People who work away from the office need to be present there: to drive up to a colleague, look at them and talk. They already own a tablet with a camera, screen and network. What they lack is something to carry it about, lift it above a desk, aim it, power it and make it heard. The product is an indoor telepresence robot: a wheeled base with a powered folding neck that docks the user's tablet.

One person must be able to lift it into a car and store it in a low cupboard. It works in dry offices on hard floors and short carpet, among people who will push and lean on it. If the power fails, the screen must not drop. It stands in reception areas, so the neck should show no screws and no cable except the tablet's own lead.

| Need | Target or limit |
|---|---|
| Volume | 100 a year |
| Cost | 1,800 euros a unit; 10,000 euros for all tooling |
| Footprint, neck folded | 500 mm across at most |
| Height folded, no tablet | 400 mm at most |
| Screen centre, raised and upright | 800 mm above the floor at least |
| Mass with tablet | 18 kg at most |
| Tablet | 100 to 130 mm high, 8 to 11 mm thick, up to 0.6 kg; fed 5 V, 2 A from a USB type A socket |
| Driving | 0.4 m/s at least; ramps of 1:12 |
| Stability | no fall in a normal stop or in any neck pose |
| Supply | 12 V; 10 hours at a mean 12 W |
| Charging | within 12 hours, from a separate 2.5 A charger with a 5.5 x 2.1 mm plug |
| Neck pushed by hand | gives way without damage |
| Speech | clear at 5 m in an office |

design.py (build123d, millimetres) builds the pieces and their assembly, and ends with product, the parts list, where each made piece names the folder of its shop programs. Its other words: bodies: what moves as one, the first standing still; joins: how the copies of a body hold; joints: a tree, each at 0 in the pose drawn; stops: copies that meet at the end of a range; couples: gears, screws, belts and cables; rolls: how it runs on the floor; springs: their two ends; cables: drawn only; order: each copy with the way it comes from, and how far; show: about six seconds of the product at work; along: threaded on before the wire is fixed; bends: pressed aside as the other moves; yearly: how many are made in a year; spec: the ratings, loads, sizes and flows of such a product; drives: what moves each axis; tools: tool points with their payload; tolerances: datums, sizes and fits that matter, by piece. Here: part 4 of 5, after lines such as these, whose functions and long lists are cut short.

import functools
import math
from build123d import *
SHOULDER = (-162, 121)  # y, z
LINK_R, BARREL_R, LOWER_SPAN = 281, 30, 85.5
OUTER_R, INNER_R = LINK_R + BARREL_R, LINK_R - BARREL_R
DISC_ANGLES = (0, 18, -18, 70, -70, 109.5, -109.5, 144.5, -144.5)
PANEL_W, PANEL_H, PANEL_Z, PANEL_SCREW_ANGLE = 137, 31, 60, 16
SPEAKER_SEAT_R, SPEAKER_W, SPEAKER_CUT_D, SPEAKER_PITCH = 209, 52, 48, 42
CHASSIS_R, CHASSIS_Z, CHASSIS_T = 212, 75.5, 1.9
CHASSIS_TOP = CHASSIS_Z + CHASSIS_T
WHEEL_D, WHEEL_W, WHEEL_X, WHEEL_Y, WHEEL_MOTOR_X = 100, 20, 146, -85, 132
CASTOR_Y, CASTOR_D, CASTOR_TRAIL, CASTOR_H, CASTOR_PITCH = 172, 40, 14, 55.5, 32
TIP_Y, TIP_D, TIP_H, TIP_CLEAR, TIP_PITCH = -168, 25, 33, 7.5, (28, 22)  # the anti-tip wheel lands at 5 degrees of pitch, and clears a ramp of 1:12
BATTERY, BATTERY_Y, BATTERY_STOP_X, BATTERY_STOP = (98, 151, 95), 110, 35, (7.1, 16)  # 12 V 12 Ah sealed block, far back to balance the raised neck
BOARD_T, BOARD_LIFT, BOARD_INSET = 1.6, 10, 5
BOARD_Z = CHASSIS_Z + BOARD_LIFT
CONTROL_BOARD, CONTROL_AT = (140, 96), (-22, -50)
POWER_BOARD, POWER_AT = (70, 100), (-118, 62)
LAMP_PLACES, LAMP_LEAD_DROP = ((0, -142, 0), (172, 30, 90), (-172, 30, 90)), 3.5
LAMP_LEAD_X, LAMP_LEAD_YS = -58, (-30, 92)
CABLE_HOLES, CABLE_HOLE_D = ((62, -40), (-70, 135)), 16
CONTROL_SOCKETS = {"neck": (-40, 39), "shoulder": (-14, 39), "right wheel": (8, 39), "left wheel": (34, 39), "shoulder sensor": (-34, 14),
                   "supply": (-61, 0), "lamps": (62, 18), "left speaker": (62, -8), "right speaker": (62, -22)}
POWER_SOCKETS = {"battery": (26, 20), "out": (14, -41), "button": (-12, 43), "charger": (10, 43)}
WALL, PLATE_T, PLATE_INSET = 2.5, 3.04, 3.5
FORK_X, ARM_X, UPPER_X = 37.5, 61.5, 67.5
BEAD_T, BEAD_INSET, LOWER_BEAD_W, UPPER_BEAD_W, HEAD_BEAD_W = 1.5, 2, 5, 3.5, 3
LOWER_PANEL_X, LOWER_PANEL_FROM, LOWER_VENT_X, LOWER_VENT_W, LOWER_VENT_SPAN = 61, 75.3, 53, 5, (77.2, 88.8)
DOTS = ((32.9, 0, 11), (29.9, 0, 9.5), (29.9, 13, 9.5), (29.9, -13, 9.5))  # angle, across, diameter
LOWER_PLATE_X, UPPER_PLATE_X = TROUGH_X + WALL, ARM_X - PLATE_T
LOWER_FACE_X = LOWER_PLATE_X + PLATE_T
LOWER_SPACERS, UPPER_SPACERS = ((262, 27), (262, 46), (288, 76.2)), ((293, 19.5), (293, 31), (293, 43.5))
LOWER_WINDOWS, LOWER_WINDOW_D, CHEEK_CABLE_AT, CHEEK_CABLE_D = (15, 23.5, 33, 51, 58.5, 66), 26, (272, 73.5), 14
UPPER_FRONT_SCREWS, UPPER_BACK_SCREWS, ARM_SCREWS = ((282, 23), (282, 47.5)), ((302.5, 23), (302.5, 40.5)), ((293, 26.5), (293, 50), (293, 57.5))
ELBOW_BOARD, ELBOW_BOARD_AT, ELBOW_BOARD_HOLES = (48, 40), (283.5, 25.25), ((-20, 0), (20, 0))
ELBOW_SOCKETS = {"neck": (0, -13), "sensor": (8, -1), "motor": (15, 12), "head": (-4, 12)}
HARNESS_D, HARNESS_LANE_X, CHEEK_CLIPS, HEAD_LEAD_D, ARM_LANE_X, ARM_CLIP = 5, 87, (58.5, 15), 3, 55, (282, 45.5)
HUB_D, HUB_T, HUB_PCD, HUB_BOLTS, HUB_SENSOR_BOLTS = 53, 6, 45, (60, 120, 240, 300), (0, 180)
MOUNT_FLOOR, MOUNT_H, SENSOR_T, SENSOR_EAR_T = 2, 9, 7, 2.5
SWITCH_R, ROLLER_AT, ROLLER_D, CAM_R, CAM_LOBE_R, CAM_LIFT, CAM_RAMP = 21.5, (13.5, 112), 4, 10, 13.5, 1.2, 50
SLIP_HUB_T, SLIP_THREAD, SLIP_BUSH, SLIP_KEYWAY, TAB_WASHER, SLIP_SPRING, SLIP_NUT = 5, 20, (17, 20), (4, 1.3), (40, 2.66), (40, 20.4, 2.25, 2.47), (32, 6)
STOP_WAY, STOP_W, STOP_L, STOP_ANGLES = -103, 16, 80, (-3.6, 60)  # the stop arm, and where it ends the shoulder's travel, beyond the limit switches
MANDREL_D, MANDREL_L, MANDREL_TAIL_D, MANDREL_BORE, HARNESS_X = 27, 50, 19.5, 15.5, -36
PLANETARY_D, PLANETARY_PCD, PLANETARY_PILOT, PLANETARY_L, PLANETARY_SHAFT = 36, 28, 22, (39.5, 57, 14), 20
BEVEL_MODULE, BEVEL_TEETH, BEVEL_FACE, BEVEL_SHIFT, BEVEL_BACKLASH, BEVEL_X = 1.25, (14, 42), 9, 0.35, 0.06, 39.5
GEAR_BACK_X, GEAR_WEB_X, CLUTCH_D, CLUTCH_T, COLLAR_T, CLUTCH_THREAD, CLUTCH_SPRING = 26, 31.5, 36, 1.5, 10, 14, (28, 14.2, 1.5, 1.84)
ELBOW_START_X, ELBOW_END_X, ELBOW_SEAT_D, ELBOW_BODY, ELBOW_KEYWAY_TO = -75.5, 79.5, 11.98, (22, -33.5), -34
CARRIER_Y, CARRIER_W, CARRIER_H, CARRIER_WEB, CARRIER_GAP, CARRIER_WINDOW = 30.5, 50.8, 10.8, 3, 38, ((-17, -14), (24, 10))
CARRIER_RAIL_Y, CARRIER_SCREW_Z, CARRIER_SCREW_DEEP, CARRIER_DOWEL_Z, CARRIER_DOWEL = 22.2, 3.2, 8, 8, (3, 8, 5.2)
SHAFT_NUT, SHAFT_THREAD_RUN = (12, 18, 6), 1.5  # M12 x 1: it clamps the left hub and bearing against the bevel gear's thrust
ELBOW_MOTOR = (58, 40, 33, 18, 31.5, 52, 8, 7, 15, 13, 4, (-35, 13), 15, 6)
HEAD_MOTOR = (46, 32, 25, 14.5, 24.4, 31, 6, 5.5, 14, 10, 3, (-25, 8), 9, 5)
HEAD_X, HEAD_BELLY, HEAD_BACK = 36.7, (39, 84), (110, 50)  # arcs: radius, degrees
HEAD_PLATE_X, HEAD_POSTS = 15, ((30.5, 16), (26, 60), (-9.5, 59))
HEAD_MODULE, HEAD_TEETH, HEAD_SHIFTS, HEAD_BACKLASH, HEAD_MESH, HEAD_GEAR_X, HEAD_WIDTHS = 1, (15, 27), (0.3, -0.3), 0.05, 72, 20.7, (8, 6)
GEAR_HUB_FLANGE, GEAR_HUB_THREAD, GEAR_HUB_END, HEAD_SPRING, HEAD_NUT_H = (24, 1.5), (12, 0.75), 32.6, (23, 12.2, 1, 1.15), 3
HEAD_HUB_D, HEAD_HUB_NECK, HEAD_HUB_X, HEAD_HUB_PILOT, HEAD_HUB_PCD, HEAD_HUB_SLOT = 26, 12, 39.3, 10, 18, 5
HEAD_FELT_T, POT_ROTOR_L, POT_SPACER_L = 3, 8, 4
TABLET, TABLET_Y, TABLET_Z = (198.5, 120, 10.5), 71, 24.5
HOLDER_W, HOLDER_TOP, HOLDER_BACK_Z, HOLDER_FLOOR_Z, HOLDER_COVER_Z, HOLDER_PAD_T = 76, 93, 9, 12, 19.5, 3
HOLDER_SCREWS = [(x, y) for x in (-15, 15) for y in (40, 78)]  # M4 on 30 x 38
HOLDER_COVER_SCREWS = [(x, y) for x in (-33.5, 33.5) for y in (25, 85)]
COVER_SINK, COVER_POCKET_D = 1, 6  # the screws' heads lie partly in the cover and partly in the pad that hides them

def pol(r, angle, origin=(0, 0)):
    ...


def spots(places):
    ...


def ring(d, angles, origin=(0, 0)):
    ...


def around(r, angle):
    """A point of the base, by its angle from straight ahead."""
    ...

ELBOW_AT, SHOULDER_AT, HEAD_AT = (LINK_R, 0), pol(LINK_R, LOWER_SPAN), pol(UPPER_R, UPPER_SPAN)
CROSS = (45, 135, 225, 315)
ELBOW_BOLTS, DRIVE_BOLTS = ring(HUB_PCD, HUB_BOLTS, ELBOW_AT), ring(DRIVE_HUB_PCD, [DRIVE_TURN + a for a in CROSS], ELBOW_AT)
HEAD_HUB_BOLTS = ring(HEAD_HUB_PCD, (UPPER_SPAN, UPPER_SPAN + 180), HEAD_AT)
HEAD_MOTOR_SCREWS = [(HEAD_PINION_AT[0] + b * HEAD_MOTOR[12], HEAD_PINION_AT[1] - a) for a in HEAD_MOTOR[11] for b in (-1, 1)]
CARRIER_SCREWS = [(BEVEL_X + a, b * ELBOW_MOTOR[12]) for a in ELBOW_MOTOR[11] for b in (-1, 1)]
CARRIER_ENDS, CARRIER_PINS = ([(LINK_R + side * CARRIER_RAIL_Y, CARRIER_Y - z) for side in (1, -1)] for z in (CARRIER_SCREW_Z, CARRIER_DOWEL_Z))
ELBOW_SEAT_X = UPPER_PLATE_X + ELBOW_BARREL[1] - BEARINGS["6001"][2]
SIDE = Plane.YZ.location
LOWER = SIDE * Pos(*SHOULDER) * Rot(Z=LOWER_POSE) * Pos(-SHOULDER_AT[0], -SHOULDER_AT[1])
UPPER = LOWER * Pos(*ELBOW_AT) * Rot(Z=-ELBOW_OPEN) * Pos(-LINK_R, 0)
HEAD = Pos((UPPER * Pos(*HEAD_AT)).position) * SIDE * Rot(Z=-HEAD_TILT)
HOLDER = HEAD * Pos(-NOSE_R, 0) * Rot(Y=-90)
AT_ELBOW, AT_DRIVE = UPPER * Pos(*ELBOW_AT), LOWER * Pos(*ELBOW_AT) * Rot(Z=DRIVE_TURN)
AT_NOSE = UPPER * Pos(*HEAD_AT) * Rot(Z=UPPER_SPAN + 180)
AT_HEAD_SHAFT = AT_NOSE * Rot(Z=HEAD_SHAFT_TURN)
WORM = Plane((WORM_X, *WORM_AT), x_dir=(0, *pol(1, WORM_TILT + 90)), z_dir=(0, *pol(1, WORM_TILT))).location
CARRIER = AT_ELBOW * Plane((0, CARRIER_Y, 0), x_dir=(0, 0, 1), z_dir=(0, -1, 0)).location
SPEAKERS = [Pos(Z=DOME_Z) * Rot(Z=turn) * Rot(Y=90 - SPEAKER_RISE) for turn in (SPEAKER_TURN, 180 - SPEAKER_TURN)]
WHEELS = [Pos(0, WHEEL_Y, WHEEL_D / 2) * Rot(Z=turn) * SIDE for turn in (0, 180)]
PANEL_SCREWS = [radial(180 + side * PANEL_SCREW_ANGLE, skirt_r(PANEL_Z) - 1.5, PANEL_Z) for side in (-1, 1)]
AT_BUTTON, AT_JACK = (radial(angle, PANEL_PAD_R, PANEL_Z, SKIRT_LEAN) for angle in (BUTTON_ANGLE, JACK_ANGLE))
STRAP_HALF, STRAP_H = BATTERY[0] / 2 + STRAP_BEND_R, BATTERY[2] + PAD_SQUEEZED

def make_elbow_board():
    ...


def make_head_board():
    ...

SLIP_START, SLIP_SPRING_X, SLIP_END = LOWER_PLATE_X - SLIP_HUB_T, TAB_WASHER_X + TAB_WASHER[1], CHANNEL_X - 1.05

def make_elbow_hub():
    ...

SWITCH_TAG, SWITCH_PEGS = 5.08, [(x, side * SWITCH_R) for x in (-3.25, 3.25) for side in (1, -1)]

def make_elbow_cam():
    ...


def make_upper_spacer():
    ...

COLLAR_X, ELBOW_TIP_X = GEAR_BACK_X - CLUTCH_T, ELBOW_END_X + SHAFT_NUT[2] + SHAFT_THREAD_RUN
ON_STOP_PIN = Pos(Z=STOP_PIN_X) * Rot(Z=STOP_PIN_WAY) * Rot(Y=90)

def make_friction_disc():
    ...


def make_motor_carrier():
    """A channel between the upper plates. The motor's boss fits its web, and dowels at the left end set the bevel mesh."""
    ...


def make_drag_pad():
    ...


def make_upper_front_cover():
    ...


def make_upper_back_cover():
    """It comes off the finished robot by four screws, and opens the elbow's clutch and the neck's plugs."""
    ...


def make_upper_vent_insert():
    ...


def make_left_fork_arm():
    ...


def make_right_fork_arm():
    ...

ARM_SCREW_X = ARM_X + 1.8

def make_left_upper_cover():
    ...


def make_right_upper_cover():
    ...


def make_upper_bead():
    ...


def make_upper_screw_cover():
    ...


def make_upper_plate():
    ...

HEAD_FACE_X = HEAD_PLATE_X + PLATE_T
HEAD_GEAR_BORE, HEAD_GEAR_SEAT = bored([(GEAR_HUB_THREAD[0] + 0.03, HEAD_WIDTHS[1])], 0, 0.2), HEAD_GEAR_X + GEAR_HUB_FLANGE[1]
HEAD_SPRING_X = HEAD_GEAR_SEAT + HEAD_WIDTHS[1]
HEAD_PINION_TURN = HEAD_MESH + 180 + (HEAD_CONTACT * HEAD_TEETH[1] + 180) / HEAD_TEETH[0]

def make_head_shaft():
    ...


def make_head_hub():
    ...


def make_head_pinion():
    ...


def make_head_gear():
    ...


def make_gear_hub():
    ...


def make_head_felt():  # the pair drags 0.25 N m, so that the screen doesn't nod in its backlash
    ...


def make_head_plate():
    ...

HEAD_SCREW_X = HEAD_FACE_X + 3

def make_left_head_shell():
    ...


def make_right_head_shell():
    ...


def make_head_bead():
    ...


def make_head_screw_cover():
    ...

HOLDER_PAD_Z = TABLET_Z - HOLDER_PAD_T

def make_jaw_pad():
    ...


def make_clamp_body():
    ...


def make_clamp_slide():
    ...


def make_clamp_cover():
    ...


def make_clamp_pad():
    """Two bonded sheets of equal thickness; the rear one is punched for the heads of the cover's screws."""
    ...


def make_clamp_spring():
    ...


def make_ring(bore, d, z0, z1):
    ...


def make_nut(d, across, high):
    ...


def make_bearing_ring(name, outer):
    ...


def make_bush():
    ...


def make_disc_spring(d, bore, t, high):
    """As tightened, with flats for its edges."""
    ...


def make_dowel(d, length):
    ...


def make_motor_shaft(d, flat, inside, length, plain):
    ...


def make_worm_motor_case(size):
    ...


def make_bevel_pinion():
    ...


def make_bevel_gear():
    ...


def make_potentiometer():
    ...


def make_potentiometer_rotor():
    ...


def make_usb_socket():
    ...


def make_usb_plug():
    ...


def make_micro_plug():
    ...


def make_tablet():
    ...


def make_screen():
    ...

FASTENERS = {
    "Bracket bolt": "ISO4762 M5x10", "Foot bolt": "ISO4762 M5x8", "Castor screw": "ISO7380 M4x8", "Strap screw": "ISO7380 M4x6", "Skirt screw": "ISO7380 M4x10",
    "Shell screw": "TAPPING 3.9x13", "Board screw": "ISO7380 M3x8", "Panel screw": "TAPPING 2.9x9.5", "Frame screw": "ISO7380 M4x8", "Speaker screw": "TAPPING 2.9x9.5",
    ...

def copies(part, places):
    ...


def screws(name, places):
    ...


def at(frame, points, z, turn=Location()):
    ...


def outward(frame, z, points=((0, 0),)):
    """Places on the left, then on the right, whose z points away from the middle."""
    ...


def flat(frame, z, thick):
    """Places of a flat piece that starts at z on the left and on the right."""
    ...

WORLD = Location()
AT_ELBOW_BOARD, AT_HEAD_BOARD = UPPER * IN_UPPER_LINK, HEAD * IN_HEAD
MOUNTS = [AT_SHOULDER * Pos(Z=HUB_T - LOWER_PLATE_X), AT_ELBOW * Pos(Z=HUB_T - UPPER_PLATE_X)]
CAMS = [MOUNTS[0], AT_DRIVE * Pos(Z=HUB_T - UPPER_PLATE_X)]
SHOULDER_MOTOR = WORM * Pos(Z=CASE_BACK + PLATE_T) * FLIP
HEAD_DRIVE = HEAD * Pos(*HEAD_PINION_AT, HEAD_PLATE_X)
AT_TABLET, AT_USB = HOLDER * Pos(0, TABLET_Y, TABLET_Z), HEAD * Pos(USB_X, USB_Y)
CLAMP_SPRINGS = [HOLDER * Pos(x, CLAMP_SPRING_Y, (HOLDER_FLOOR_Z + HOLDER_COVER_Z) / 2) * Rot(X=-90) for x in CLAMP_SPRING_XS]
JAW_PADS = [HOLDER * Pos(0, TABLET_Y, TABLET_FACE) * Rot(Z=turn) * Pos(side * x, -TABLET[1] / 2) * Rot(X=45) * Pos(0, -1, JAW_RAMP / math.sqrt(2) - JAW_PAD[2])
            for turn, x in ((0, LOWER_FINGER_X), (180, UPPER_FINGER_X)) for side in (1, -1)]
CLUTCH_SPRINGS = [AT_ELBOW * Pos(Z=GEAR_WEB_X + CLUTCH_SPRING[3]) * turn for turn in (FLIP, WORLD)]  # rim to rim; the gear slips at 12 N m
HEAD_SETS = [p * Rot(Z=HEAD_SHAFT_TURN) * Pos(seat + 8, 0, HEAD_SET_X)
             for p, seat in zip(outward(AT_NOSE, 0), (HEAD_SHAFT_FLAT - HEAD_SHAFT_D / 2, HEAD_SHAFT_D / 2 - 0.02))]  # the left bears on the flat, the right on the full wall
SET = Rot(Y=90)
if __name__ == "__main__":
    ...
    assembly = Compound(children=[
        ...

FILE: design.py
        *screws("Drive hub screw, thread lock", outward(LOWER, LOWER_FACE_X, DRIVE_BOLTS)),  # Drive hub screw, thread lock
        CAMS[1] * make_elbow_cam(),  # Elbow cam-1
        AT_ELBOW * Pos(Z=COLLAR_X) * make_friction_disc(),  # Friction disc-1
        AT_ELBOW * Pos(Z=BEVEL_X) * make_bevel_gear(),  # Bevel gear-1
        *copies(make_disc_spring(*CLUTCH_SPRING), CLUTCH_SPRINGS),  # Clutch spring
        *copies(make_nut(CLUTCH_THREAD, 21, 7), [AT_ELBOW * Pos(Z=GEAR_WEB_X + 2 * CLUTCH_SPRING[3] + 7 * k) for k in (0, 1)]),  # Clutch nut
        *copies(make_elbow_hub(), outward(AT_ELBOW, UPPER_PLATE_X)),  # Elbow hub
        *screws("Elbow hub screw, thread lock", outward(UPPER, ARM_X, ELBOW_BOLTS)),  # Elbow hub screw, thread lock
        *copies(make_bearing_ring("6001", False), outward(AT_ELBOW, ELBOW_SEAT_X)),  # Elbow bearing inner
        *copies(make_bearing_ring("6001", True), outward(AT_ELBOW, ELBOW_SEAT_X)),  # Elbow bearing outer
        CARRIER * make_motor_carrier(),  # Motor carrier-1
        *screws("Carrier screw, thread lock", outward(UPPER, ARM_X, CARRIER_ENDS)),  # Carrier screw, thread lock
        *copies(make_dowel(*CARRIER_DOWEL[:2]), at(UPPER, CARRIER_PINS, UPPER_PLATE_X - CARRIER_DOWEL[2])),  # Carrier dowel
        AT_ELBOW * Pos(Z=COLLAR_X - COLLAR_T) * make_drag_pad(),  # Drag pad-1
        CARRIER * Pos(BEVEL_X, 0) * make_worm_motor_case(ELBOW_MOTOR),  # Elbow motor-1
        CARRIER * Pos(BEVEL_X, 0) * make_motor_shaft(*ELBOW_MOTOR[6:8], ELBOW_MOTOR[2] - 2, ELBOW_MOTOR[8], 3),  # Elbow motor shaft-1
        CARRIER * Pos(BEVEL_X, 0, CARRIER_Y) * make_bevel_pinion(),  # Bevel pinion-1
        *screws("Elbow motor screw, thread lock", at(CARRIER, CARRIER_SCREWS, CARRIER_WEB)),  # Elbow motor screw, thread lock
        *copies(make_upper_plate(), flat(UPPER, UPPER_PLATE_X, PLATE_T)),  # Upper plate
        *copies(make_upper_spacer(), at(UPPER, spots(UPPER_SPACERS), 0)),  # Upper spacer
        *screws("Upper spacer screw", outward(UPPER, ARM_X, spots(UPPER_SPACERS))),  # Upper spacer screw
        UPPER * make_upper_front_cover(),  # Upper front cover-1
        AT_ELBOW_BOARD * make_elbow_board(),  # Elbow board-1
        *screws("Elbow board screw", at(AT_ELBOW_BOARD, ELBOW_BOARD_HOLES, BOARD_T)),  # Elbow board screw
        UPPER * make_upper_back_cover(),  # Upper back cover-1
        UPPER * make_upper_vent_insert(),  # Upper vent insert-1
        UPPER * make_left_fork_arm(),  # Left fork arm-1
        UPPER * make_right_fork_arm(),  # Right fork arm-1

        *screws("Fork screw", outward(UPPER, FORK_X + WALL, spots(UPPER_FRONT_SCREWS + UPPER_BACK_SCREWS))),  # Fork screw
        UPPER * make_left_upper_cover(),  # Left upper cover-1
        UPPER * make_right_upper_cover(),  # Right upper cover-1
        *screws("Upper cover screw", outward(UPPER, ARM_SCREW_X, spots(ARM_SCREWS))),  # Upper cover screw
        *copies(make_upper_bead(), flat(UPPER, UPPER_X - BEAD_T, BEAD_T)),  # Upper bead
        *copies(make_upper_screw_cover(), flat(UPPER, UPPER_X - BEAD_T, BEAD_T)),  # Upper screw cover
        AT_HEAD_SHAFT * make_head_shaft(),  # Head shaft-1
        *copies(make_head_hub(), outward(AT_NOSE, 0)),  # Head hub
        *screws("Head set screw", [p * SET for p in HEAD_SETS]),  # Head set screw
        *screws("Head hub screw", outward(UPPER, ARM_X, HEAD_HUB_BOLTS)),  # Head hub screw
        *copies(make_head_felt(), outward(AT_NOSE, HEAD_HUB_X)),  # Head felt
        AT_HEAD_SHAFT * make_gear_hub(),  # Gear hub-1
        AT_HEAD_SHAFT * Pos(Z=HEAD_GEAR_SEAT) * make_head_gear(),  # Head gear-1
        AT_HEAD_SHAFT * Pos(Z=HEAD_SPRING_X) * make_disc_spring(*HEAD_SPRING),  # Head clutch spring-1
        AT_HEAD_SHAFT * Pos(Z=HEAD_SPRING_X + HEAD_SPRING[3]) * make_nut(GEAR_HUB_THREAD[0], 14, HEAD_NUT_H),  # Head clutch nut-1
        AT_HEAD_SHAFT * Pos(Z=-HEAD_GEAR_X - POT_ROTOR_L) * make_ring(8.2, 11, -POT_SPACER_L, 0),  # Potentiometer spacer-1
        AT_HEAD_SHAFT * Pos(Z=-HEAD_GEAR_X) * make_potentiometer_rotor(),  # Potentiometer rotor-1
        HEAD * Pos(Z=-HEAD_FACE_X) * make_potentiometer(),  # Potentiometer-1
        *screws("Potentiometer screw", at(HEAD, HEAD_MOTOR_SCREWS[2:], -HEAD_PLATE_X)),  # Potentiometer screw
        *copies(make_head_plate(), flat(HEAD, HEAD_PLATE_X, PLATE_T)),  # Head plate
        *copies(make_bush(), outward(HEAD, HEAD_FACE_X)),  # Head bush
        *copies(make_ring(8.4, 16, 0, 1.6), outward(AT_NOSE, HEAD_GEAR_X - 1.6)),  # Thrust washer
        *copies(make_nut(3, 5.5, 2 * HEAD_PLATE_X), at(HEAD, HEAD_POSTS, -HEAD_PLATE_X)),  # Head standoff
        HEAD_DRIVE * Rot(Z=-90) * make_worm_motor_case(HEAD_MOTOR),  # Head motor-1
        HEAD_DRIVE * Rot(Z=HEAD_PINION_TURN) * make_motor_shaft(*HEAD_MOTOR[6:8], HEAD_MOTOR[2] - 2, HEAD_MOTOR[8], HEAD_GEAR_X - HEAD_PLATE_X),  # Head motor shaft-1
        HEAD_DRIVE * Pos(Z=HEAD_GEAR_X - HEAD_PLATE_X) * Rot(Z=HEAD_PINION_TURN) * make_head_pinion(),  # Head pinion-1
        *copies(make_ring(3.2, 7, 0, 0.5), at(HEAD, HEAD_MOTOR_SCREWS, HEAD_FACE_X)),  # Head motor washer
        *screws("Head motor screw", at(HEAD, HEAD_MOTOR_SCREWS, HEAD_FACE_X + 0.5)),  # Head motor screw
        HEAD * make_left_head_shell(),  # Left head shell-1
        HEAD * make_right_head_shell(),  # Right head shell-1
        *screws("Head shell screw", outward(HEAD, HEAD_SCREW_X, HEAD_POSTS)),  # Head shell screw
        *copies(make_head_bead(), flat(HEAD, HEAD_X - BEAD_T, BEAD_T)),  # Head bead
        *copies(make_head_screw_cover(), flat(HEAD, HEAD_X - BEAD_T, BEAD_T)),  # Head screw cover
        *copies(make_ring(4, 5, -6, 0), at(HOLDER, HOLDER_SCREWS, 0)),  # Head insert
        AT_HEAD_BOARD * make_head_board(),  # Head board-1
        AT_USB * make_usb_socket(),  # USB socket-1
        AT_USB * make_usb_plug(),  # USB plug-1
        HOLDER * make_clamp_body(),  # Clamp body-1
        *screws("Clamp screw", at(HOLDER, HOLDER_SCREWS, HOLDER_FLOOR_Z - 0.2)),  # Clamp screw
        HOLDER * make_clamp_slide(),  # Clamp slide-1
        *copies(make_clamp_spring(), CLAMP_SPRINGS),  # Clamp spring
        HOLDER * Pos(Z=HOLDER_COVER_Z) * make_clamp_cover(),  # Clamp cover-1
        *screws("Clamp cover screw", at(HOLDER, HOLDER_COVER_SCREWS, HOLDER_PAD_Z - COVER_SINK)),  # Clamp cover screw
        HOLDER * Pos(Z=HOLDER_PAD_Z) * make_clamp_pad(),  # Clamp pad-1
        *copies(make_jaw_pad(), JAW_PADS),  # Jaw pad
        AT_TABLET * make_tablet(),  # Tablet-1
        AT_TABLET * make_screen(),  # Tablet screen-1
        AT_TABLET * Pos(TABLET[0] / 2, 0, 6.5) * make_micro_plug(),  # Tablet plug-1
    ])


def of(name, *numbers):
    """Names of copies; a pair of numbers is a range."""
    return [f"{name}-{k}" for n in numbers or (1,) for k in (range(n[0], n[1] + 1) if isinstance(n, tuple) else (n,))]


def one(*names):
    return [f"{name}-1" for name in names]


def two(*names):
    return [f"{name}-{k}" for name in names for k in (1, 2)]


def half(name, count, side):
    """The count copies on the left (side 1) or on the right (side 2)."""
    return of(name, ((side - 1) * count + 1, side * count))


def point(frame, *xyz):
    return list((frame * Pos(*xyz)).position)


def toward(frame, *xyz):
    return list((frame * Pos(*xyz)).position - frame.position)


def put(names, side=None, travel=40):
    step = {"put": [names] if isinstance(names, str) else names}
    return {**step, "from": side, "travel": travel} if side else step


def group(name, *steps):
    return {"group": name, "steps": list(steps)}


def joined(names, other, how):
    return [[name, other, how] for name in names]


def holes(points, d, z0, z1):
    return [{"male": False, "d": d, "pitch": {3: 0.5, 4: 0.7}[d], "from": [x, y, z0], "to": [x, y, z1]} for x, y in points]


def thread(d, z0, z1, pitch, male=False):
    return {"male": male, "d": d, "pitch": pitch, "from": [0, 0, z0], "to": [0, 0, z1]}


def made(material, finish, *names):
    return {name: {"folder": name.lower().replace(" ", "_"), "material": material, "finish": finish} for name in names}


def bought(name, material, finish, grams, **more):
    return {"bought": name, "material": material, "finish": finish, "grams": grams, **more}


def worm_motor_holes(size):
    return holes([(x, side * size[12]) for x in size[11] for side in (1, -1)], size[10], 0, -size[13])


LEFT, RIGHT, UP, DOWN, FRONT, BACK = [1, 0, 0], [-1, 0, 0], [0, 0, 1], [0, 0, -1], [0, -1, 0], [0, 1, 0]
OUT, IN, HAND = {1: LEFT, 2: RIGHT}, {1: RIGHT, 2: LEFT}, {1: "Left", 2: "Right"}
WHITE, BLACK = "#f1efe8 paint", "#17181a plastic"
PLANETARY = "planetary gear motor 36 mm, 12 V, 110 rpm, 1.5 N m, 51:1, Hall encoder"
ELBOW_UNIT, HEAD_UNIT = "5840-31ZY worm gear motor, 12 V, 10 rpm, 3.5 N m", "JGY-370 worm gear motor, 12 V, 10 rpm, 1 N m"
SENSOR, POT = "absolute magnetic angle encoder, hollow shaft 15 mm, 12 bit, 3.3 V", "hollow-shaft potentiometer 10 k, bore 8 mm with flat"
SWITCH = "subminiature microswitch with lever, roller, 13 x 6, 3 A"
WHEEL, CASTOR_UNIT, DEVICE = "drive wheel 100 x 20, rubber tyre on a nylon rim", "swivel castor 40 x 16, plate 42 x 42, 25 kg", "7 inch tablet 198.5 x 120 x 10.5"
TIP_UNIT, THRUST_BEARING = "fixed castor 25 x 12, plate 38 x 32, 33 high, 20 kg", "angular contact ball bearing 7200 B 2RS, 10 x 30 x 9"

PIECES = {
    **made("ABS", WHITE, "Skirt", "Left shell", "Right shell", "Rear shell", "Channel wall", "Liner", "Lower screw cover", "Upper screw cover", "Head screw cover"),
    **made("PA12", WHITE, "Skirt disc", "Panel frame", "Control panel", "Front lip", "Speaker housing", "Lower front cover", "Lower underside", "Left cheek", "Right cheek",
           "Left lower cover", "Right lower cover", "Upper front cover", "Upper back cover", "Left fork arm", "Right fork arm", "Left upper cover", "Right upper cover",
           "Left head shell", "Right head shell"),
    **made("PA12", "light grey plastic", "Skirt block", "Shell block", "Shell peg", "Wall lug", "Spring seat", "Sensor mount", "Shoulder cam", "Elbow cam"),
    **made("PA12", BLACK, "Lower vent insert", "Upper vent insert", "Clamp body", "Clamp slide", "Clamp cover"),
    **made("rubber EPDM", "black rubber", "Lower bead", "Upper bead", "Head bead", "Clamp pad", "Jaw pad"),
    **made("foam", "black foam", "Battery pad"),
    **made("felt", "dark grey felt", "Drag pad", "Head felt"),
    **made("aluminium 6063-T6", "aluminium", "Liner rib"),
    **made("structural steel S355", "dark grey paint", "Chassis"),
    **made("steel DC01", WHITE, "Grille"),
    **made("structural steel S355", "zinc steel", "Left shoulder bracket", "Right shoulder bracket", "Wheel bracket", "Worm cap", "Motor plate", "Stop arm", "Tab washer"),
    **made("steel DC01", "zinc steel", "Battery strap"),
    **made("aluminium 6061-T6", "aluminium", "Lower plate", "Upper plate", "Head plate", "Lower spacer", "Upper spacer", "Shoulder hub", "Elbow hub", "Head hub", "Wheel hub",
           "Axle sleeve", "Worm case", "Motor carrier"),
    **made("steel C45", "steel", "Axle", "Elbow shaft", "Head shaft", "Worm", "Coupling", "Clutch hub", "Drive hub", "Head pinion", "Gear hub"),
    **made("brass C360", "brass", "Head gear"),
    **made("acetal (POM)", "white plastic", "Spring mandrel"),
    **made("spring steel", "steel", "Shoulder spring", "Clamp spring"),
    **made("FR4", "green plastic", "Control board", "Power board", "Elbow board", "Head board"),
    **{name: {"bought": size} for name, size in FASTENERS.items()},
    **{name: {"bought": size} for name, size in {
        "Chassis nut": "CLINCH M4", "Bracket nut": "CLINCH M5", "Board standoff": "STANDOFF M3x10", "Battery stop": "STANDOFF M5x16", "Head insert": "INSERT M4x6", "Clutch nut": "ISO4035 M14x1",
        "Button nut": "ISO4035 M12x0.75", "Socket nut": "ISO4035 M8x1", "Charging socket": "JACK 5.5x2.1", "Rest buffer": "FOOT 16x10", "Thrust washer": "ISO7089 M8", "Head motor washer": "ISO7089 M3",
        "Case dowel": "ISO2338 4x16", "Carrier dowel": "ISO2338 3x8", "Shoulder bearing inner": "BEARING 6002", "Shoulder bearing outer": "BEARING 6002",
        "Elbow bearing inner": "BEARING 6001", "Elbow bearing outer": "BEARING 6001", "Elbow shaft nut, thread lock": "ISO4035 M12x1"}.items()},
    "Axle washer": bought("large washer ISO 7093 M6", "steel", "zinc steel", 2.8),
    "Axle thrust washer": bought("polymer thrust washer 15 x 21 x 1", "acetal", "grey plastic", 0.2),
    "Worm bearing inner": bought(THRUST_BEARING, "bearing steel", "steel", 9),
    "Worm bearing outer": bought(THRUST_BEARING, "bearing steel", "steel", 23),
    "Worm shim": bought("shim ring DIN 988 22 x 30 x 0.5", "steel", "steel", 1.3),
    "Worm wheel": bought("throated worm wheel module 1.25, 40 teeth, 12 wide, bore 20, for a single-start worm of 25", "phosphor bronze", "bronze", 178),
    "Clutch hub bush": bought("wrapped plain bush 15 x 17 x 20, PTFE lined", "steel", "bronze", 7),
    "Shoulder clutch spring": bought("disc spring EN 16983 A40, as tightened to 6500 N", "spring steel", "blackened steel", 16.4),
    "Shoulder clutch nut": bought("slotted ring nut KM4, M20 x 1, with thread lock", "steel", "steel", 19, threads=[thread(SLIP_THREAD, 0, SLIP_NUT[1], 1)]),
    "Head clutch spring": bought("disc spring 23 x 12.2 x 1, as tightened to 1200 N", "spring steel", "blackened steel", 2.3),
    "Head clutch nut": bought("thin nut M12 x 0.75, hexagon 14, 3 thick, with thread lock", "steel", "zinc steel", 1.3, threads=[thread(GEAR_HUB_THREAD[0], 0, HEAD_NUT_H, GEAR_HUB_THREAD[1])]),
    "Potentiometer spacer": bought("plain spacer 8.2 x 11 x 4", "aluminium", "aluminium", 0.5),
    "Anti-tip spacer": bought("hexagon standoff M4 x 35, tapped", "steel", "zinc steel", 9, threads=[thread(4, 0, CHASSIS_Z - TIP_CLEAR - TIP_H, 0.7)]),
    "Anti-tip bracket": bought(TIP_UNIT, "steel", "zinc steel", 26),
    "Anti-tip wheel": bought(TIP_UNIT, "polyurethane", "dark grey plastic", 7),
    "Grommet": bought("open rubber grommet, 16 mm hole, 12 mm bore, 2 mm panel", "rubber", "black rubber", 1.3),
    "Lead clip": bought("self-adhesive cable clip 12 x 12, for 2.5 mm", "PA6", BLACK, 0.3),
    "Castor spacer": bought("hexagon standoff M4 x 20, tapped", "steel", "zinc steel", 5, threads=[thread(4, 0, CHASSIS_Z - CASTOR_H, 0.7)]),
    "Head standoff": bought("hexagon standoff M3 x 30, tapped", "brass", "brass", 5, threads=[thread(3, 0, 2 * HEAD_PLATE_X, 0.5)]),
    "Head bush": bought("polymer flange bush GFM-0810-055", "acetal", "grey plastic", 0.4),
    "Elbow key": bought("parallel key DIN 6885 A 4 x 4 x 14", "steel C45", "steel", 1.6),
    "Elbow stop pin": bought("hardened dowel pin 6 m6 x 30, steel, ISO 8734", "hardened steel, 60 HRC", "ground steel", 6.7),
    "Clutch spring": bought("disc spring EN 16983 A28, as tightened to 1850 N", "spring steel", "blackened steel", 5.4),
    "Friction disc": bought("clutch friction disc 36 x 14.4 x 1.5, friction 0.4", "phenolic laminate", "brown plastic", 2.4),
    "Bevel gear": bought("bevel gear module 1.25, 42 teeth, hardened", "steel C45", "blackened steel", 82),
    "Bevel pinion": bought("bevel pinion module 1.25, 14 teeth, hardened, bore 8 with flat", "steel C45", "blackened steel", 9),
    **{name: bought(PLANETARY, "steel", "grey zinc steel", 410, threads=holes(ring(PLANETARY_PCD, CROSS), 3, 0, -7)) for name in ("Wheel motor", "Shoulder motor")},
    **{name: bought(PLANETARY, "steel C45", "steel", 11) for name in ("Wheel motor shaft", "Shoulder motor shaft")},
    "Elbow motor": bought(ELBOW_UNIT, "zinc alloy", "nickel", 390, threads=worm_motor_holes(ELBOW_MOTOR)),
    "Elbow motor shaft": bought(ELBOW_UNIT, "steel", "steel", 19),
    "Head motor": bought(HEAD_UNIT, "zinc alloy", "nickel", 147, threads=worm_motor_holes(HEAD_MOTOR)),
    "Head motor shaft": bought(HEAD_UNIT, "steel", "steel", 9),
    "Angle sensor": bought(SENSOR, "PBT", BLACK, 9),
    "Angle sensor rotor": bought(SENSOR, "PBT", "grey plastic", 2),
    "Potentiometer": bought(POT, "PBT", "blue plastic", 4, threads=holes(HEAD_MOTOR_SCREWS[2:], 3, 0, -5)),
    "Potentiometer rotor": bought(POT, "PBT", "white plastic", 0.5),
    "Limit switch": bought(SWITCH, "PBT", BLACK, 0.6),
    "Limit switch lever": bought(SWITCH, "stainless spring steel", "steel", 0.1, flexible=True),
    "Wheel": bought(WHEEL, "PA6", "dark grey plastic", 45),
    "Tyre": bought(WHEEL, "rubber", "black rubber", 60),
    "Castor plate": bought(CASTOR_UNIT, "steel", "zinc steel", 45),
    "Castor fork": bought(CASTOR_UNIT, "steel", "zinc steel", 32),
    "Castor wheel": bought(CASTOR_UNIT, "polyurethane", "dark grey plastic", 22),
    "Battery": bought("sealed lead-acid battery 12 V 12 Ah, 151 x 98 x 95", "ABS", "dark grey plastic", 3800),
    "Floor lamp": bought("RGB LED bar 12 V 0.5 W, 90 x 12, self-adhesive", "FR4", "#4050ff plastic", 5),
    "Speaker": bought("2 inch loudspeaker, square frame, 4 ohm, 5 W", "zinc steel", "dark grey paint", 105),
    "Power button": bought("panel push button 12 mm, raised head, latching, 2 A, lit 12 V", "stainless steel", "#2f9be0 plastic", 9, threads=[thread(12, 0, -12, 0.75, True)]),
    "USB socket": bought("USB type A board socket, 5 V 2 A", "steel", "nickel", 2),
    "USB plug": bought("USB type A plug of the tablet's lead", "PVC", BLACK, 6),
    "Tablet plug": bought("micro USB plug of the tablet's lead", "PVC", BLACK, 3),
    "Tablet": bought(DEVICE, "PC", BLACK, 320, prop=True),
    "Tablet screen": bought(DEVICE, "glass", "#4a8cf0 plastic", 20, prop=True),
}
PIECES["Elbow shaft"]["threads"] = [thread(CLUTCH_THREAD, GEAR_WEB_X, ELBOW_SEAT_X, 1, True), thread(SHAFT_NUT[0], ELBOW_END_X - SHAFT_THREAD_RUN, ELBOW_TIP_X, 1, True)]
PIECES["Clutch hub"]["threads"] = [thread(SLIP_THREAD, SLIP_SPRING_X, SLIP_END, 1, True)]
PIECES["Gear hub"]["threads"] = [thread(GEAR_HUB_THREAD[0], HEAD_SPRING_X, GEAR_HUB_END, GEAR_HUB_THREAD[1], True)]

BODIES = {
    "base": one("Chassis"),
    **{f"{HAND[k].lower()} wheel": [f"{name}-{k}" for name in ("Wheel motor shaft", "Wheel hub", "Wheel set screw", "Wheel", "Tyre")] + half("Wheel screw", 4, k) for k in (1, 2)},
    "castor fork": one("Castor fork"),
    "castor wheel": one("Castor wheel"),
    "anti-tip wheel": one("Anti-tip wheel"),
    "worm": one("Worm", "Coupling", "Shoulder motor shaft") + two("Coupling set screw", "Worm bearing inner"),
    "lower link": one("Worm wheel", "Clutch hub", "Clutch hub bush", "Tab washer", "Shoulder clutch spring", "Shoulder clutch nut", "Stop arm", "Shoulder hub", "Shoulder bearing outer",
                      "Sensor mount", "Angle sensor", "Lower front cover", "Lower underside", "Left cheek", "Right cheek", "Left lower cover", "Right lower cover",
                      "Elbow shaft", "Elbow key", "Elbow stop pin", "Elbow shaft nut, thread lock", "Elbow cam", "Friction disc", "Bevel gear")
    + two("Limit switch", "Limit switch lever", "Sensor screw", "Lower plate", "Lower vent insert", "Lower bead", "Lower screw cover", "Drive hub", "Clutch spring", "Clutch nut", "Elbow bearing inner")
    + of("Clutch hub screw, thread lock", (1, 4)) + of("Shoulder hub screw, thread lock", (1, 4)) + of("Lower spacer", (1, 3)) + of("Lower spacer screw", (1, 6)) + of("Lower cover screw", (1, 8))
    + of("Lower foot screw", (1, 4)) + of("Lower plate screw", (1, 4)) + of("Drive hub screw, thread lock", (1, 8)) + of("Angle sensor rotor", 2),
    "upper link": one("Motor carrier", "Drag pad", "Elbow motor", "Elbow board", "Upper front cover", "Upper back cover", "Upper vent insert", "Left fork arm", "Right fork arm",
                      "Left upper cover", "Right upper cover", "Head shaft", "Gear hub", "Head gear", "Head clutch spring", "Head clutch nut", "Potentiometer rotor", "Potentiometer spacer")
    + two("Elbow hub", "Elbow bearing outer", "Upper plate", "Upper bead", "Upper screw cover", "Head hub", "Head felt", "Head set screw", "Thrust washer", "Carrier dowel", "Elbow board screw")
    + of("Sensor mount", 2) + of("Angle sensor", 2) + of("Limit switch", 3, 4) + of("Limit switch lever", 3, 4)
    + of("Sensor screw", 3, 4) + of("Elbow hub screw, thread lock", (1, 8)) + of("Elbow motor screw, thread lock", (1, 4)) + of("Carrier screw, thread lock", (1, 4))
    + of("Upper spacer", (1, 3)) + of("Upper spacer screw", (1, 6)) + of("Fork screw", (1, 8)) + of("Upper cover screw", (1, 6)) + of("Head hub screw", (1, 4)),
    "elbow pinion": one("Elbow motor shaft", "Bevel pinion"),
    "head": one("Potentiometer", "Head board", "Head motor", "Left head shell", "Right head shell", "USB socket", "USB plug", "Clamp body", "Clamp cover", "Clamp pad", "Tablet", "Tablet screen", "Tablet plug")
    + two("Potentiometer screw", "Head plate", "Head bush", "Head bead", "Head screw cover", "Jaw pad") + of("Clamp spring", (1, 3))
    + of("Head standoff", (1, 3)) + of("Head motor washer", (1, 4)) + of("Head motor screw", (1, 4)) + of("Head shell screw", (1, 6)) + of("Head insert", (1, 4)) + of("Clamp screw", (1, 4)) + of("Clamp cover screw", (1, 4)),
    "head pinion": one("Head motor shaft", "Head pinion"),
    "clamp slide": one("Clamp slide") + of("Jaw pad", 3, 4),
}

JOINS = [
    *joined(of("Chassis nut", (1, 10)) + of("Board standoff", (1, 8)) + of("Battery stop", (1, 4)), "Chassis-1", "press"),
    *joined(of("Floor lamp", (1, 3)) + of("Lead clip", (1, 5)) + two("Battery pad"), "Chassis-1", "glue"),
    *joined(of("Skirt disc", (1, 9)) + of("Skirt block", (1, 6)), "Skirt-1", "glue"),
    *joined(of("Shell block", 7, 8) + two("Shell peg"), "Rear shell-1", "glue"),
    *joined(two("Rest buffer", "Liner rib"), "Liner-1", "glue"),
    *joined(two("Lower vent insert"), "Lower front cover-1", "glue"),
    ["Upper vent insert-1", "Upper back cover-1", "glue"],
    ["Clamp pad-1", "Clamp cover-1", "glue"],  # on removable tape, as it hides the cover's screws
    ["Bevel pinion-1", "Elbow motor shaft-1", "glue"],  # retaining compound; the flat drives it
    ["Head pinion-1", "Head motor shaft-1", "glue"],
    ["Gear hub-1", "Head shaft-1", "glue"],
    *joined(two("Jaw pad"), "Clamp body-1", "glue"),
    *joined(of("Jaw pad", 3, 4), "Clamp slide-1", "glue"),
    ["Drag pad-1", "Motor carrier-1", "glue"],
    *joined(two("Carrier dowel"), "Motor carrier-1", "press"),
    ["Elbow stop pin-1", "Elbow shaft-1", "press"],
    *joined(two("Case dowel"), "Left shoulder bracket-1", "press"),  # their ends stand out, to be pulled
    ["Clutch hub bush-1", "Clutch hub-1", "press"],
    ["Shoulder bearing outer-1", "Shoulder hub-1", "press"],
    ["USB socket-1", "Head board-1", "solder"],
    ["USB plug-1", "USB socket-1", "press"],  # the socket's springs hold it
    *[join for k, hand in HAND.items() for join in (
        *joined(half("Shell block", 3, k) + [f"Channel wall-{k}", f"Speaker housing-{k}"], f"{hand} shell-1", "glue"),
        [f"Grille-{k}", f"Speaker housing-{k}", "glue"],  # on removable tape, like the beads and the plates that hide the screws
        [f"Wall lug-{k}", f"Channel wall-{k}", "glue"],
        [f"Head felt-{k}", f"Head hub-{k}", "glue"],
        *joined(half("Bracket nut", 4, k), f"{hand} shoulder bracket-1", "press"),
        *joined(half("Limit switch", 2, k), f"Sensor mount-{k}", "glue"),
        *joined(half("Head insert", 2, 3 - k), f"{hand} head shell-1", "press"),  # knurled, and set with heat
        [f"Elbow bearing outer-{k}", f"Elbow hub-{k}", "press"],
        [f"Worm bearing inner-{k}", "Worm-1", "press"],
        [f"Worm bearing outer-{k}", "Worm case-1", "glue"],  # a medium bearing retainer keeps the sliding rings from creeping, and seals the grease in
        [f"Grommet-{k}", "Chassis-1", "press"],  # squeezed in, and held by its lips
        [f"Head bush-{k}", f"Head plate-{k}", "press"],
        *joined([f"Lower bead-{k}", f"Lower screw cover-{k}"], f"{hand} lower cover-1", "glue"),
        *joined([f"Upper bead-{k}", f"Upper screw cover-{k}"], f"{hand} upper cover-1", "glue"),
        *joined([f"Head bead-{k}", f"Head screw cover-{k}"], f"{hand} head shell-1", "glue"))],
]

FACE, WORM_WAY, WORM_FRONT, CARRIER_WAY = toward(HOLDER, 0, 0, 1), toward(WORM, 0, 0, 1), toward(WORM, 0, 0, -1), toward(CARRIER, 0, 0, 1)


def bearing(joint, k):
    return [f"{joint} bearing inner-{k}", f"{joint} bearing outer-{k}"]


def sensor_steps(k, cam):
    return [put(f"Sensor mount-{k}", LEFT), *[put([f"Limit switch-{n}", f"Limit switch lever-{n}"], LEFT) for n in (2 * k - 1, 2 * k)], put(cam, LEFT),
            put([f"Angle sensor-{k}", f"Angle sensor rotor-{k}"], LEFT), put(half("Sensor screw", 2, k), LEFT)]


def cover_steps(k, cover, screw_kinds):
    """A side cover and its screws."""
    return [put(f"{HAND[k]} {cover}-1", OUT[k], 60), *[put(half(name, count, k), OUT[k]) for name, count in screw_kinds]]


def trim_steps(link):
    """The beads and plates that hide a link's screws."""
    return [put(f"{link} {name}-{k}", OUT[k], 60) for k in (1, 2) for name in ("bead", "screw cover")]


# The neck's cables are crimped on the bench. Their contacts are threaded as each link is stacked, and clicked into their housings afterwards; they unlatch for service.
# The neck is bolted on raised, where its spring is nearly slack and the foot drops into its seat; lowering the neck winds the spring.
ORDER = [
    group("head drive", put("Head plate-1"), put("Head bush-1", LEFT), put(one("Head motor", "Head motor shaft"), RIGHT), put(of("Head motor washer", (1, 4)), LEFT), put(of("Head motor screw", (1, 4)), LEFT),
          put(of("Head standoff", (1, 3)), RIGHT, 60)),
    group("head clutch", put("Gear hub-1"), *[put(name, LEFT) for name in one("Head gear", "Head clutch spring", "Head clutch nut")]),
    group("head shaft", put("Head shaft-1"), put("@head clutch", LEFT), put("Thrust washer-1", RIGHT, 80)),
    group("head sensor", put("Head plate-2"), put("Head bush-2", RIGHT), put("Thrust washer-2", RIGHT), put(one("Potentiometer", "Potentiometer rotor"), RIGHT), put(two("Potentiometer screw"), LEFT)),
    group("head board", put("Head board-1"), put("USB socket-1", toward(AT_HEAD_BOARD, 0, 0, 1))),
    *[group(f"head hub {k}", put(f"Head hub-{k}"), put(f"Head felt-{k}", IN[k])) for k in (1, 2)],
    group("clamp slide", put("Clamp slide-1"), *[put(f"Jaw pad-{k + 1}", toward(JAW_PADS[k], 0, 0, -1), 8) for k in (2, 3)]),
    group("head", put("@head drive"), put("@head shaft", LEFT, 100), put("Head pinion-1", LEFT), put("@head sensor", RIGHT, 60), put("Potentiometer spacer-1", RIGHT),
          *cover_steps(1, "head shell", [("Head shell screw", 3)]), put("@head board", RIGHT, 80), *cover_steps(2, "head shell", [("Head shell screw", 3)]), *trim_steps("Head"),
          *[step for k in (1, 2) for step in (put(f"@head hub {k}", OUT[k]), put(f"Head set screw-{k}", toward(HEAD_SETS[k - 1], 1, 0, 0)))],
          put(of("Head insert", (1, 4)), FACE), put("Clamp body-1", FACE), put(of("Clamp screw", (1, 4)), FACE), *[put(f"Jaw pad-{k + 1}", toward(JAW_PADS[k], 0, 0, -1), 8) for k in (0, 1)],
          put("@clamp slide", FACE), put(of("Clamp spring", (1, 3)), FACE), put("Clamp cover-1", FACE), put(of("Clamp cover screw", (1, 4)), FACE), put("Clamp pad-1", FACE)),
    group("clutch", put("Elbow shaft-1"), put("Elbow stop pin-1", toward(AT_DRIVE * ON_STOP_PIN, 0, 0, 1)),
          *[put(name, LEFT, 70) for name in one("Friction disc", "Bevel gear") + two("Clutch spring", "Clutch nut")]),
    group("elbow drive", put(one("Elbow motor", "Elbow motor shaft")), put("Motor carrier-1", CARRIER_WAY), put(of("Elbow motor screw, thread lock", (1, 4)), CARRIER_WAY),
          put(one("Bevel pinion", "Drag pad"), CARRIER_WAY), put(two("Carrier dowel"), LEFT)),
    group("upper shell", put("Upper front cover-1"), *[put(names, toward(AT_ELBOW_BOARD, 0, 0, 1)) for names in ("Elbow board-1", two("Elbow board screw"))], put("Right fork arm-1", RIGHT),
          put(of("Fork screw", 5, 6), RIGHT)),
    group("upper back", put("Upper back cover-1"), put("Upper vent insert-1", toward(UPPER, *pol(-1, DOTS[1][0]), 0))),
    group("left upper plate", put("Upper plate-1"), put("Elbow hub-1", RIGHT), put(half("Elbow hub screw, thread lock", 4, 1), LEFT), put(bearing("Elbow", 1), LEFT)),
    group("upper link", put("Upper plate-2"), put("Elbow hub-2", LEFT), put(half("Elbow hub screw, thread lock", 4, 2), RIGHT), put(bearing("Elbow", 2), RIGHT), *sensor_steps(2, "Elbow cam-1"),
          put("@clutch", LEFT, 80), {**put("@elbow drive"), "path": [toward(CARRIER, 0, 0, -5), [4, 0, 0], toward(CARRIER, 0, 0, -30)]}, put(half("Carrier screw, thread lock", 2, 2), RIGHT),
          put(of("Upper spacer", (1, 3)), LEFT), put(half("Upper spacer screw", 3, 2), RIGHT), put("@upper shell", LEFT, 150),
          put("@head", LEFT, 150), put(half("Head hub screw", 2, 2), RIGHT), put("Left fork arm-1", LEFT, 60), put(of("Fork screw", 1, 2), LEFT),
          put("@left upper plate", LEFT), put(half("Upper spacer screw", 3, 1) + half("Head hub screw", 2, 1) + half("Carrier screw, thread lock", 2, 1), LEFT), put("Elbow key-1", toward(AT_DRIVE, 1, 0, 0)),
          *[step for k in (1, 2) for step in (*cover_steps(k, "upper cover", [("Upper cover screw", 3)]), put(f"Drive hub-{k}", OUT[k]))]),
    group("lower front", put("Lower front cover-1"), put(two("Lower vent insert"), toward(LOWER, *pol(-1, sum(LOWER_VENT_SPAN) / 2), 0), 12),
          put("Shoulder spring-1", toward(SIDE, *pol(1, 10), 0), 80), put("Spring mandrel-1", LEFT, 140), put("Lower underside-1", BACK, 80)),
    group("shoulder clutch", put("Lower plate-1"), put("Clutch hub-1", RIGHT), put("Clutch hub bush-1", RIGHT), put(of("Clutch hub screw, thread lock", (1, 4)), LEFT),
          *[put(name, LEFT) for name in one("Worm wheel", "Tab washer", "Shoulder clutch spring", "Shoulder clutch nut")]),
    group("worm motor", put(one("Shoulder motor", "Shoulder motor shaft")), put("Motor plate-1", WORM_FRONT), put(of("Motor plate screw", (1, 4)), WORM_FRONT)),
    group("worm", put("Worm-1"), put(bearing("Worm", 1), WORM_WAY), put(bearing("Worm", 2), WORM_FRONT), put("Coupling-1", WORM_WAY), put("Coupling set screw-1", toward(WORM, 1, 0, 0))),
    group("worm drive", put("Worm case-1"), put("@worm", WORM_FRONT, 110), put("Worm shim-1", WORM_FRONT), put("Worm cap-1", WORM_FRONT), put(half("Case end screw", 4, 1), WORM_FRONT),
          put("@worm motor", WORM_WAY), put(half("Case end screw", 4, 2), WORM_WAY, 130), put("Coupling set screw-2", toward(WORM, 1, 0, 0))),
    *[group(f"bracket {k}", put(f"{HAND[k]} shoulder bracket-1"), put(half("Bracket nut", 4, k), UP)) for k in (1, 2)],
    group("neck", put("Lower plate-2"), put("Shoulder hub-1", LEFT), put("Stop arm-1", RIGHT), put(of("Shoulder hub screw, thread lock", (1, 4)), RIGHT), put(bearing("Shoulder", 1), RIGHT),
          *sensor_steps(1, "Shoulder cam-1"), put("Right cheek-1", LEFT, 70), put(of("Lower spacer", (1, 3)), LEFT), put(half("Lower spacer screw", 3, 2), RIGHT), put("@lower front", LEFT, 170),
          put(half("Lower foot screw", 2, 2), RIGHT), put("Axle-1", LEFT, 220), put("@upper link", LEFT, 200), put(half("Drive hub screw, thread lock", 4, 2), RIGHT), put("Left cheek-1", LEFT, 60),
          put("@shoulder clutch", LEFT, 60), put(half("Lower spacer screw", 3, 1) + half("Drive hub screw, thread lock", 4, 1) + half("Lower foot screw", 2, 1), LEFT),
          put("Elbow shaft nut, thread lock-1", LEFT),
          *[step for k in (1, 2) for step in cover_steps(k, "lower cover", [("Lower cover screw", 4), ("Lower plate screw", 2)])], *trim_steps("Lower"),
          put("@upper back", toward(UPPER, *pol(1, -20), 0), 60), put(of("Fork screw", 3, 4), LEFT, 60), put(of("Fork screw", 7, 8), RIGHT, 60), *trim_steps("Upper"),
          *[put(name, OUT[k]) for k, first in ((1, "Axle thrust washer-1"), (2, "Axle sleeve-1")) for name in (first, f"@bracket {k}", f"Axle washer-{k}", f"Axle screw-{k}")],
          put("@worm drive", toward(WORM, -1, 0, 0), 80), put(two("Case dowel"), LEFT), put(of("Case screw", (1, 4)), LEFT)),
    *[group(f"wheel drive {k}", put(f"Wheel bracket-{k}"), put([f"Wheel motor-{k}", f"Wheel motor shaft-{k}"], IN[k]), put(half("Wheel motor screw", 4, k), OUT[k]), put(f"Wheel hub-{k}", OUT[k]),
            put(f"Wheel set screw-{k}", toward(WHEELS[k - 1], 1, 0, 0)), put([f"Wheel-{k}", f"Tyre-{k}"], OUT[k]), put(half("Wheel screw", 4, k), OUT[k])) for k in (1, 2)],
    *[group(f"wall {k}", put(f"Channel wall-{k}"), put(f"Wall lug-{k}", OUT[k])) for k in (1, 2)],
    *[group(f"shell {k}", put(f"{HAND[k]} shell-1"), put(half("Shell block", 3, k), DOWN), put(f"@wall {k}", IN[k]),
            *[put(names, toward(SPEAKERS[k - 1], 0, 0, 1), 50) for names in (f"Speaker housing-{k}", f"Speaker-{k}", half("Speaker screw", 4, k), f"Grille-{k}")]) for k in (1, 2)],
    group("rear shell", put("Rear shell-1"), put(of("Shell block", 7, 8) + two("Shell peg"), DOWN)),
    group("liner", put("Liner-1"), put(two("Liner rib"), DOWN), put(two("Rest buffer"), UP)),
    group("skirt", put("Skirt-1"), *[put(f"Skirt disc-{k + 1}", [*around(1, a), 0]) for k, a in enumerate(DISC_ANGLES)], put(of("Skirt block", (1, 6)), UP)),
    group("panel", put("Panel frame-1"),
          *[step for name, nut, place in (("Power button-1", "Button nut-1", AT_BUTTON), ("Charging socket-1", "Socket nut-1", AT_JACK))
            for step in (put(name, toward(place, 0, 0, 1)), put(nut, toward(place, 0, 0, -1)))],
          put("Control panel-1", BACK), *[put(f"Panel screw-{k + 1}", toward(place, 0, 0, 1)) for k, place in enumerate(PANEL_SCREWS)]),
    put("Chassis-1"), put(of("Chassis nut", (1, 6)) + two("Grommet"), UP), put(of("Chassis nut", (7, 10)) + of("Board standoff", (1, 8)) + of("Battery stop", (1, 4)), DOWN),
    put(of("Floor lamp", (1, 3)) + of("Lead clip", (1, 5)), DOWN), put("Spring seat-1", UP), put(two("Seat screw"), DOWN),
    put(of("Castor spacer", (1, 4)), DOWN), put(of("Castor screw", (1, 4)), UP), put(one("Castor plate", "Castor fork", "Castor wheel"), DOWN), put(of("Castor screw", (5, 8)), DOWN, 70),
    put(of("Anti-tip spacer", (1, 4)), DOWN), put(of("Anti-tip screw", (1, 4)), UP), put(one("Anti-tip bracket", "Anti-tip wheel"), DOWN), put(of("Anti-tip screw", (5, 8)), DOWN, 50),
    put("@panel", BACK), put(two("Frame screw"), UP),
    put(one("Control board", "Power board") + two("Battery pad"), UP), put(of("Board screw", (1, 8)), UP), put("Battery-1", UP), put("Battery strap-1", UP, 110), put(two("Strap screw"), UP, 110),
    put("@neck", toward(SIDE, *pol(-1, STOP_WAY), 0), 150), put(of("Foot bolt", (1, 4)), DOWN), put("@wheel drive 1", DOWN, 60), put("@wheel drive 2", DOWN, 60), put(of("Bracket bolt", (1, 4)), DOWN, 60),
    put("Front lip-1", FRONT), put(of("Shell screw", 9, 10), DOWN),
    put("@shell 1", LEFT, 150), put(half("Shell screw", 3, 1), DOWN), put("@liner", RIGHT, 350), put("@shell 2", RIGHT, 150), put(half("Shell screw", 3, 2), DOWN),
    put(two("Tie screw"), BACK), put("@rear shell", BACK, 150), put(of("Shell screw", 7, 8), DOWN),
    put("@skirt", DOWN, 100), put(of("Skirt screw", (1, 6)), DOWN, 60),
    put(one("Tablet", "Tablet screen"), LEFT, 180), put("Tablet plug-1", LEFT), put("USB plug-1", toward(HEAD, 0, 1, 0)),  # a hand holds the clamp open for the tablet
]


def lead(d, finish, *legs):
    """A cable that runs straight between the points of its legs (body, frame, point, ...), and bends at each of them."""
    marks = [(body, Vector(point(frame, *xyz))) for body, frame, *points in legs for xyz in points]
    through = [(*marks[0], (marks[1][1] - marks[0][1]).normalized())]
    for (_, before), (body, corner), (_, after) in zip(marks, marks[1:], marks[2:]):
        come, go = (corner - before).normalized(), (after - corner).normalized()
        turn, r = math.radians(come.get_angle(go)) / 2, CABLE_BEND * d
        reach, bulge = r * math.tan(turn), r / math.cos(turn) - r
        through += [(body, corner - come * reach, come), (body, corner + (go - come).normalized() * bulge, (come + go).normalized()), (body, corner + go * reach, go)]
    through.append((*marks[-1], (marks[-1][1] - marks[-2][1]).normalized()))
    return {"d": d, "finish": finish, "through": [[body, list(place), list(heading)] for body, place, heading in through]}


def in_base(*points):
    return "base", WORLD, *points


def socket(name, rise, shift=0):
    """The way down into a socket of either board."""
    (x, y), (x0, y0) = (CONTROL_SOCKETS[name], CONTROL_AT) if name in CONTROL_SOCKETS else (POWER_SOCKETS[name], POWER_AT)
    return [(x0 + x, y0 + y + shift, BOARD_Z + BOARD_T + z) for z in (rise, 0)]


def plugged(body, board, place, rise):
    """The way down into a socket of a board in the neck."""
    return body, board, (*place, BOARD_T + rise), (*place, BOARD_T)


def over_spacer(z, name):
    """Along the back of the upper link, and down into a socket of the elbow board."""
    return ("upper link", UPPER, (*pol(OUTER_R - 7, 15), z)), plugged("upper link", AT_ELBOW_BOARD, ELBOW_SOCKETS[name], 18.5)


def riser(k, angle, low, high):
    """The way up through a grommet, off its middle toward angle."""
    return [(*pol(3, angle, CABLE_HOLES[k]), z) for z in (low, high)]


def into_shoulder(name, shift):
    """From a socket to the slot behind the axle."""
    return in_base(*socket(name, 38)[::-1], (HARNESS_X + shift, -70, 122), (HARNESS_X + shift, -112, HARNESS_Z))


def through_clip(r, angle, half, z):
    """The ends of a straight run of cable that has a clip at its middle."""
    return [(*pol(r / math.cos(math.radians(half)), angle + side * half), z) for side in (-1, 1)]

def switch_leads(body, mount):
    """Both limit switches of a joint, in series, to its sensor's plug."""
    x, y = SWITCH_TAG, SWITCH_R + 3
    return [lead(1.2, GREY, (body, mount, (x, y, 5), (x, y, 20), (4, 16, 20), (4, 16, 15))),
            lead(1.2, GREY, (body, mount, (-x, y, 5), (-x, y, 22), (-22, 12, 22), (-22, -12, 22), (-x, -y, 22), (-x, -y, 5))),
            lead(1.2, GREY, (body, mount, (x, -y, 5), (x, -y, 20), (-19, -10, 20), (-19, 12, 20), (-3, 18.5, 20), (-3, 18.5, 15)))]


CABLE_BEND, GREY, SHEATH = 3.2, "grey plastic", "black rubber"
TAB_Y, TAB_Z, LAMP_Z = BATTERY_Y - BATTERY[1] / 2 + 2, CHASSIS_TOP + STRAP_H + 3.6, CHASSIS_Z - 1.4
LAMP_X, LEAD_Z = LAMP_PLACES[1][0], CHASSIS_Z - LAMP_LEAD_DROP
PLUG_Z, HARNESS_Z = -sum(PLANETARY_L) - 4, SHOULDER[1] - 18
COIL_AT, COIL_R = (TABLET[0] / 2 + 24, TABLET_Y - 24), 24
COIL = [(*pol((COIL_R + k % 12 / 3) / math.cos(math.radians(22.5)), 202.5 + 45 * k, COIL_AT), 7 + 0.55 * k) for k in range(29)]

# Supply, all:
#   battery 12 V 12 Ah -> 10 A fuse on the power board -> main relay, which the lit button holds in, so that the button cuts all drives -> soft start;
#   the relay drops when the battery falls under 10.7 V, and stays off until the button is pressed anew
#   charging socket, 14.7 V 2.5 A -> resettable fuse and diode -> battery
#   12 V, 10 A: the five bridges, which draw 6 A together at their rated loads; through 0.5 A the lamps; through 1.5 A the head board
#   5 V, 2 A from the head board's converter, at the USB socket: the tablet
#   5 V, 2 A from the control board's converter: the amplifier, and through a regulator 3.3 V, 0.8 A: controller and sensors
# Loads, each with its driver on the control board and its cable:
#   wheel motors           U2, U3, limited to 2.9 A, encoders to the pulse counters   own 6-core cables, 0.35 mm2 to the motors
#   shoulder motor         U4, limited to 2 A, current read; its encoder isn't used   own 2-core cable, 0.5 mm2
#   elbow motor            U5, limited to 2.4 A, current read                         neck harness, elbow board, own lead
#   head motor             U6, limited to 0.6 A                                       neck harness, elbow board, head cable, head board, own lead
#   two angle sensors      analogue inputs; four limit switches on one input          shoulder's own cable; elbow board
#   head potentiometer     analogue input                                             head board
#   loudspeakers           U8, 2 x 3 W; lamps on one data line                        own cables
# The controller backs a neck axis off when its current rises above what the pose asks.
# Neck harness (12 x AWG 24) and head cable (7 x AWG 26) are loose fine-stranded PTFE cores in a braided sleeve, as in a hinge: they take the twist on the joints' axes
# at under 0.1% of strain. Each is tied down on both sides of its joint, and has a keyed plug at both ends.
CABLES = [
    lead(3, "red plastic", in_base((-28, TAB_Y, TAB_Z), (-28, TAB_Y - 20, TAB_Z), (-72, TAB_Y - 14, 168), *socket("battery", 45, -2))),
    lead(3, SHEATH, in_base((28, TAB_Y, TAB_Z), (28, TAB_Y - 28, TAB_Z), (-80, TAB_Y - 24, 180), *socket("battery", 52, 2))),
    lead(5, SHEATH, in_base(*socket("out", 33)[::-1], *socket("supply", 33))),
    lead(3, GREY, ("base", AT_BUTTON, (0, 0, -20), (0, 0, -50)), in_base((20, 135, PANEL_Z), *riser(1, -90, PANEL_Z, 120), *socket("button", 33))),
    lead(2.5, SHEATH, ("base", AT_JACK, (3.2, 0, -11), (55, 0, -16)), in_base(*riser(1, 90, PANEL_Z, 112), *socket("charger", 25))),
    lead(4, GREY, ("base", WHEELS[0], (7, 0, WHEEL_MOTOR_X + PLUG_Z), (7, 0, 2.5)), in_base((2.5, -48, 50), *riser(0, -90, 50, 112), *socket("left wheel", 25))),
    lead(4, GREY, ("base", WHEELS[1], (7, 0, WHEEL_MOTOR_X + PLUG_Z), (7, 0, 2.5)), in_base((-2.5, -37, 50), *riser(0, 150, 50, 120), *socket("right wheel", 33))),
    lead(3, GREY, ("base", SHOULDER_MOTOR, (7, 0, PLUG_Z), (7, 0, PLUG_Z - 20)), in_base((74, 40, 160), (62, -4, 132), *socket("shoulder", 44))),
    lead(2.5, SHEATH, ("base", SPEAKERS[0], (23, 0, SPEAKER_SEAT_R - 19), (40, 0, SPEAKER_SEAT_R - 19)), in_base((115, 4, 105), (75, -4, 100), *socket("left speaker", 20))),
    lead(2.5, SHEATH, ("base", SPEAKERS[1], (23, 0, SPEAKER_SEAT_R - 19), (40, 0, SPEAKER_SEAT_R - 19)), in_base((-110, -5, 140), *socket("right speaker", 30))),
    lead(2.5, SHEATH, in_base((LAMP_X, -15, LAMP_Z), (LAMP_X, LAMP_LEAD_YS[0], LEAD_Z), (100, LAMP_LEAD_YS[0], 64), *riser(0, 0, 62, 106), *socket("lamps", 19))),
    lead(2.5, SHEATH, in_base((LAMP_X, 75, LAMP_Z), (LAMP_X, LAMP_LEAD_YS[1], LEAD_Z), (-LAMP_X, LAMP_LEAD_YS[1], LEAD_Z), (-LAMP_X, 75, LAMP_Z))),
    lead(2.5, SHEATH, in_base((-LAMP_X, -15, LAMP_Z), (-LAMP_X, LAMP_LEAD_YS[0], LEAD_Z), (LAMP_LEAD_X, LAMP_LEAD_YS[0], LEAD_Z),
                              (LAMP_LEAD_X, LAMP_PLACES[0][1], LEAD_Z), (-45, LAMP_PLACES[0][1], LAMP_Z))),
    lead(HARNESS_D, SHEATH, into_shoulder("neck", 0), in_base((HARNESS_X, SHOULDER[0] - 8.5, HARNESS_Z)),
         ("lower link", SIDE * Pos(*SHOULDER), (*pol(20, 195), HARNESS_X), (*pol(19, 149), HARNESS_X)),
         ("lower link", LOWER, (*pol(*CHEEK_CABLE_AT), HARNESS_X), (*pol(*CHEEK_CABLE_AT), -HARNESS_LANE_X), *through_clip(LINK_R, CHEEK_CLIPS[0], -4.5, -HARNESS_LANE_X),
          (*pol(LINK_R + 1, 37), -HARNESS_LANE_X), *through_clip(LINK_R, CHEEK_CLIPS[1], -4.5, -HARNESS_LANE_X), (*ELBOW_AT, -HARNESS_LANE_X - 1)),
         ("upper link", AT_ELBOW, (0, 0, -14), (20.5, 40, -14)), *over_spacer(-7, "neck")),
    lead(2, GREY, into_shoulder("shoulder sensor", -4), ("lower link", MOUNTS[0], (0, 18.5, 25), (0, 18.5, 15))),
    lead(3, GREY, ("upper link", AT_ELBOW, (0, 18.5, MOUNT_H + SENSOR_T - 1 + HUB_T - UPPER_PLATE_X), (0, 18.5, -24), (13, 25, -22), (20.5, 42, -22)), *over_spacer(-15, "sensor")),
    *switch_leads("lower link", MOUNTS[0]), *switch_leads("upper link", MOUNTS[1]),
    lead(2.5, GREY, ("upper link", AT_ELBOW, (10.8, 47, -56), (19.5, 47, -56), (19.5, 47, -28)), *over_spacer(-22, "motor")),
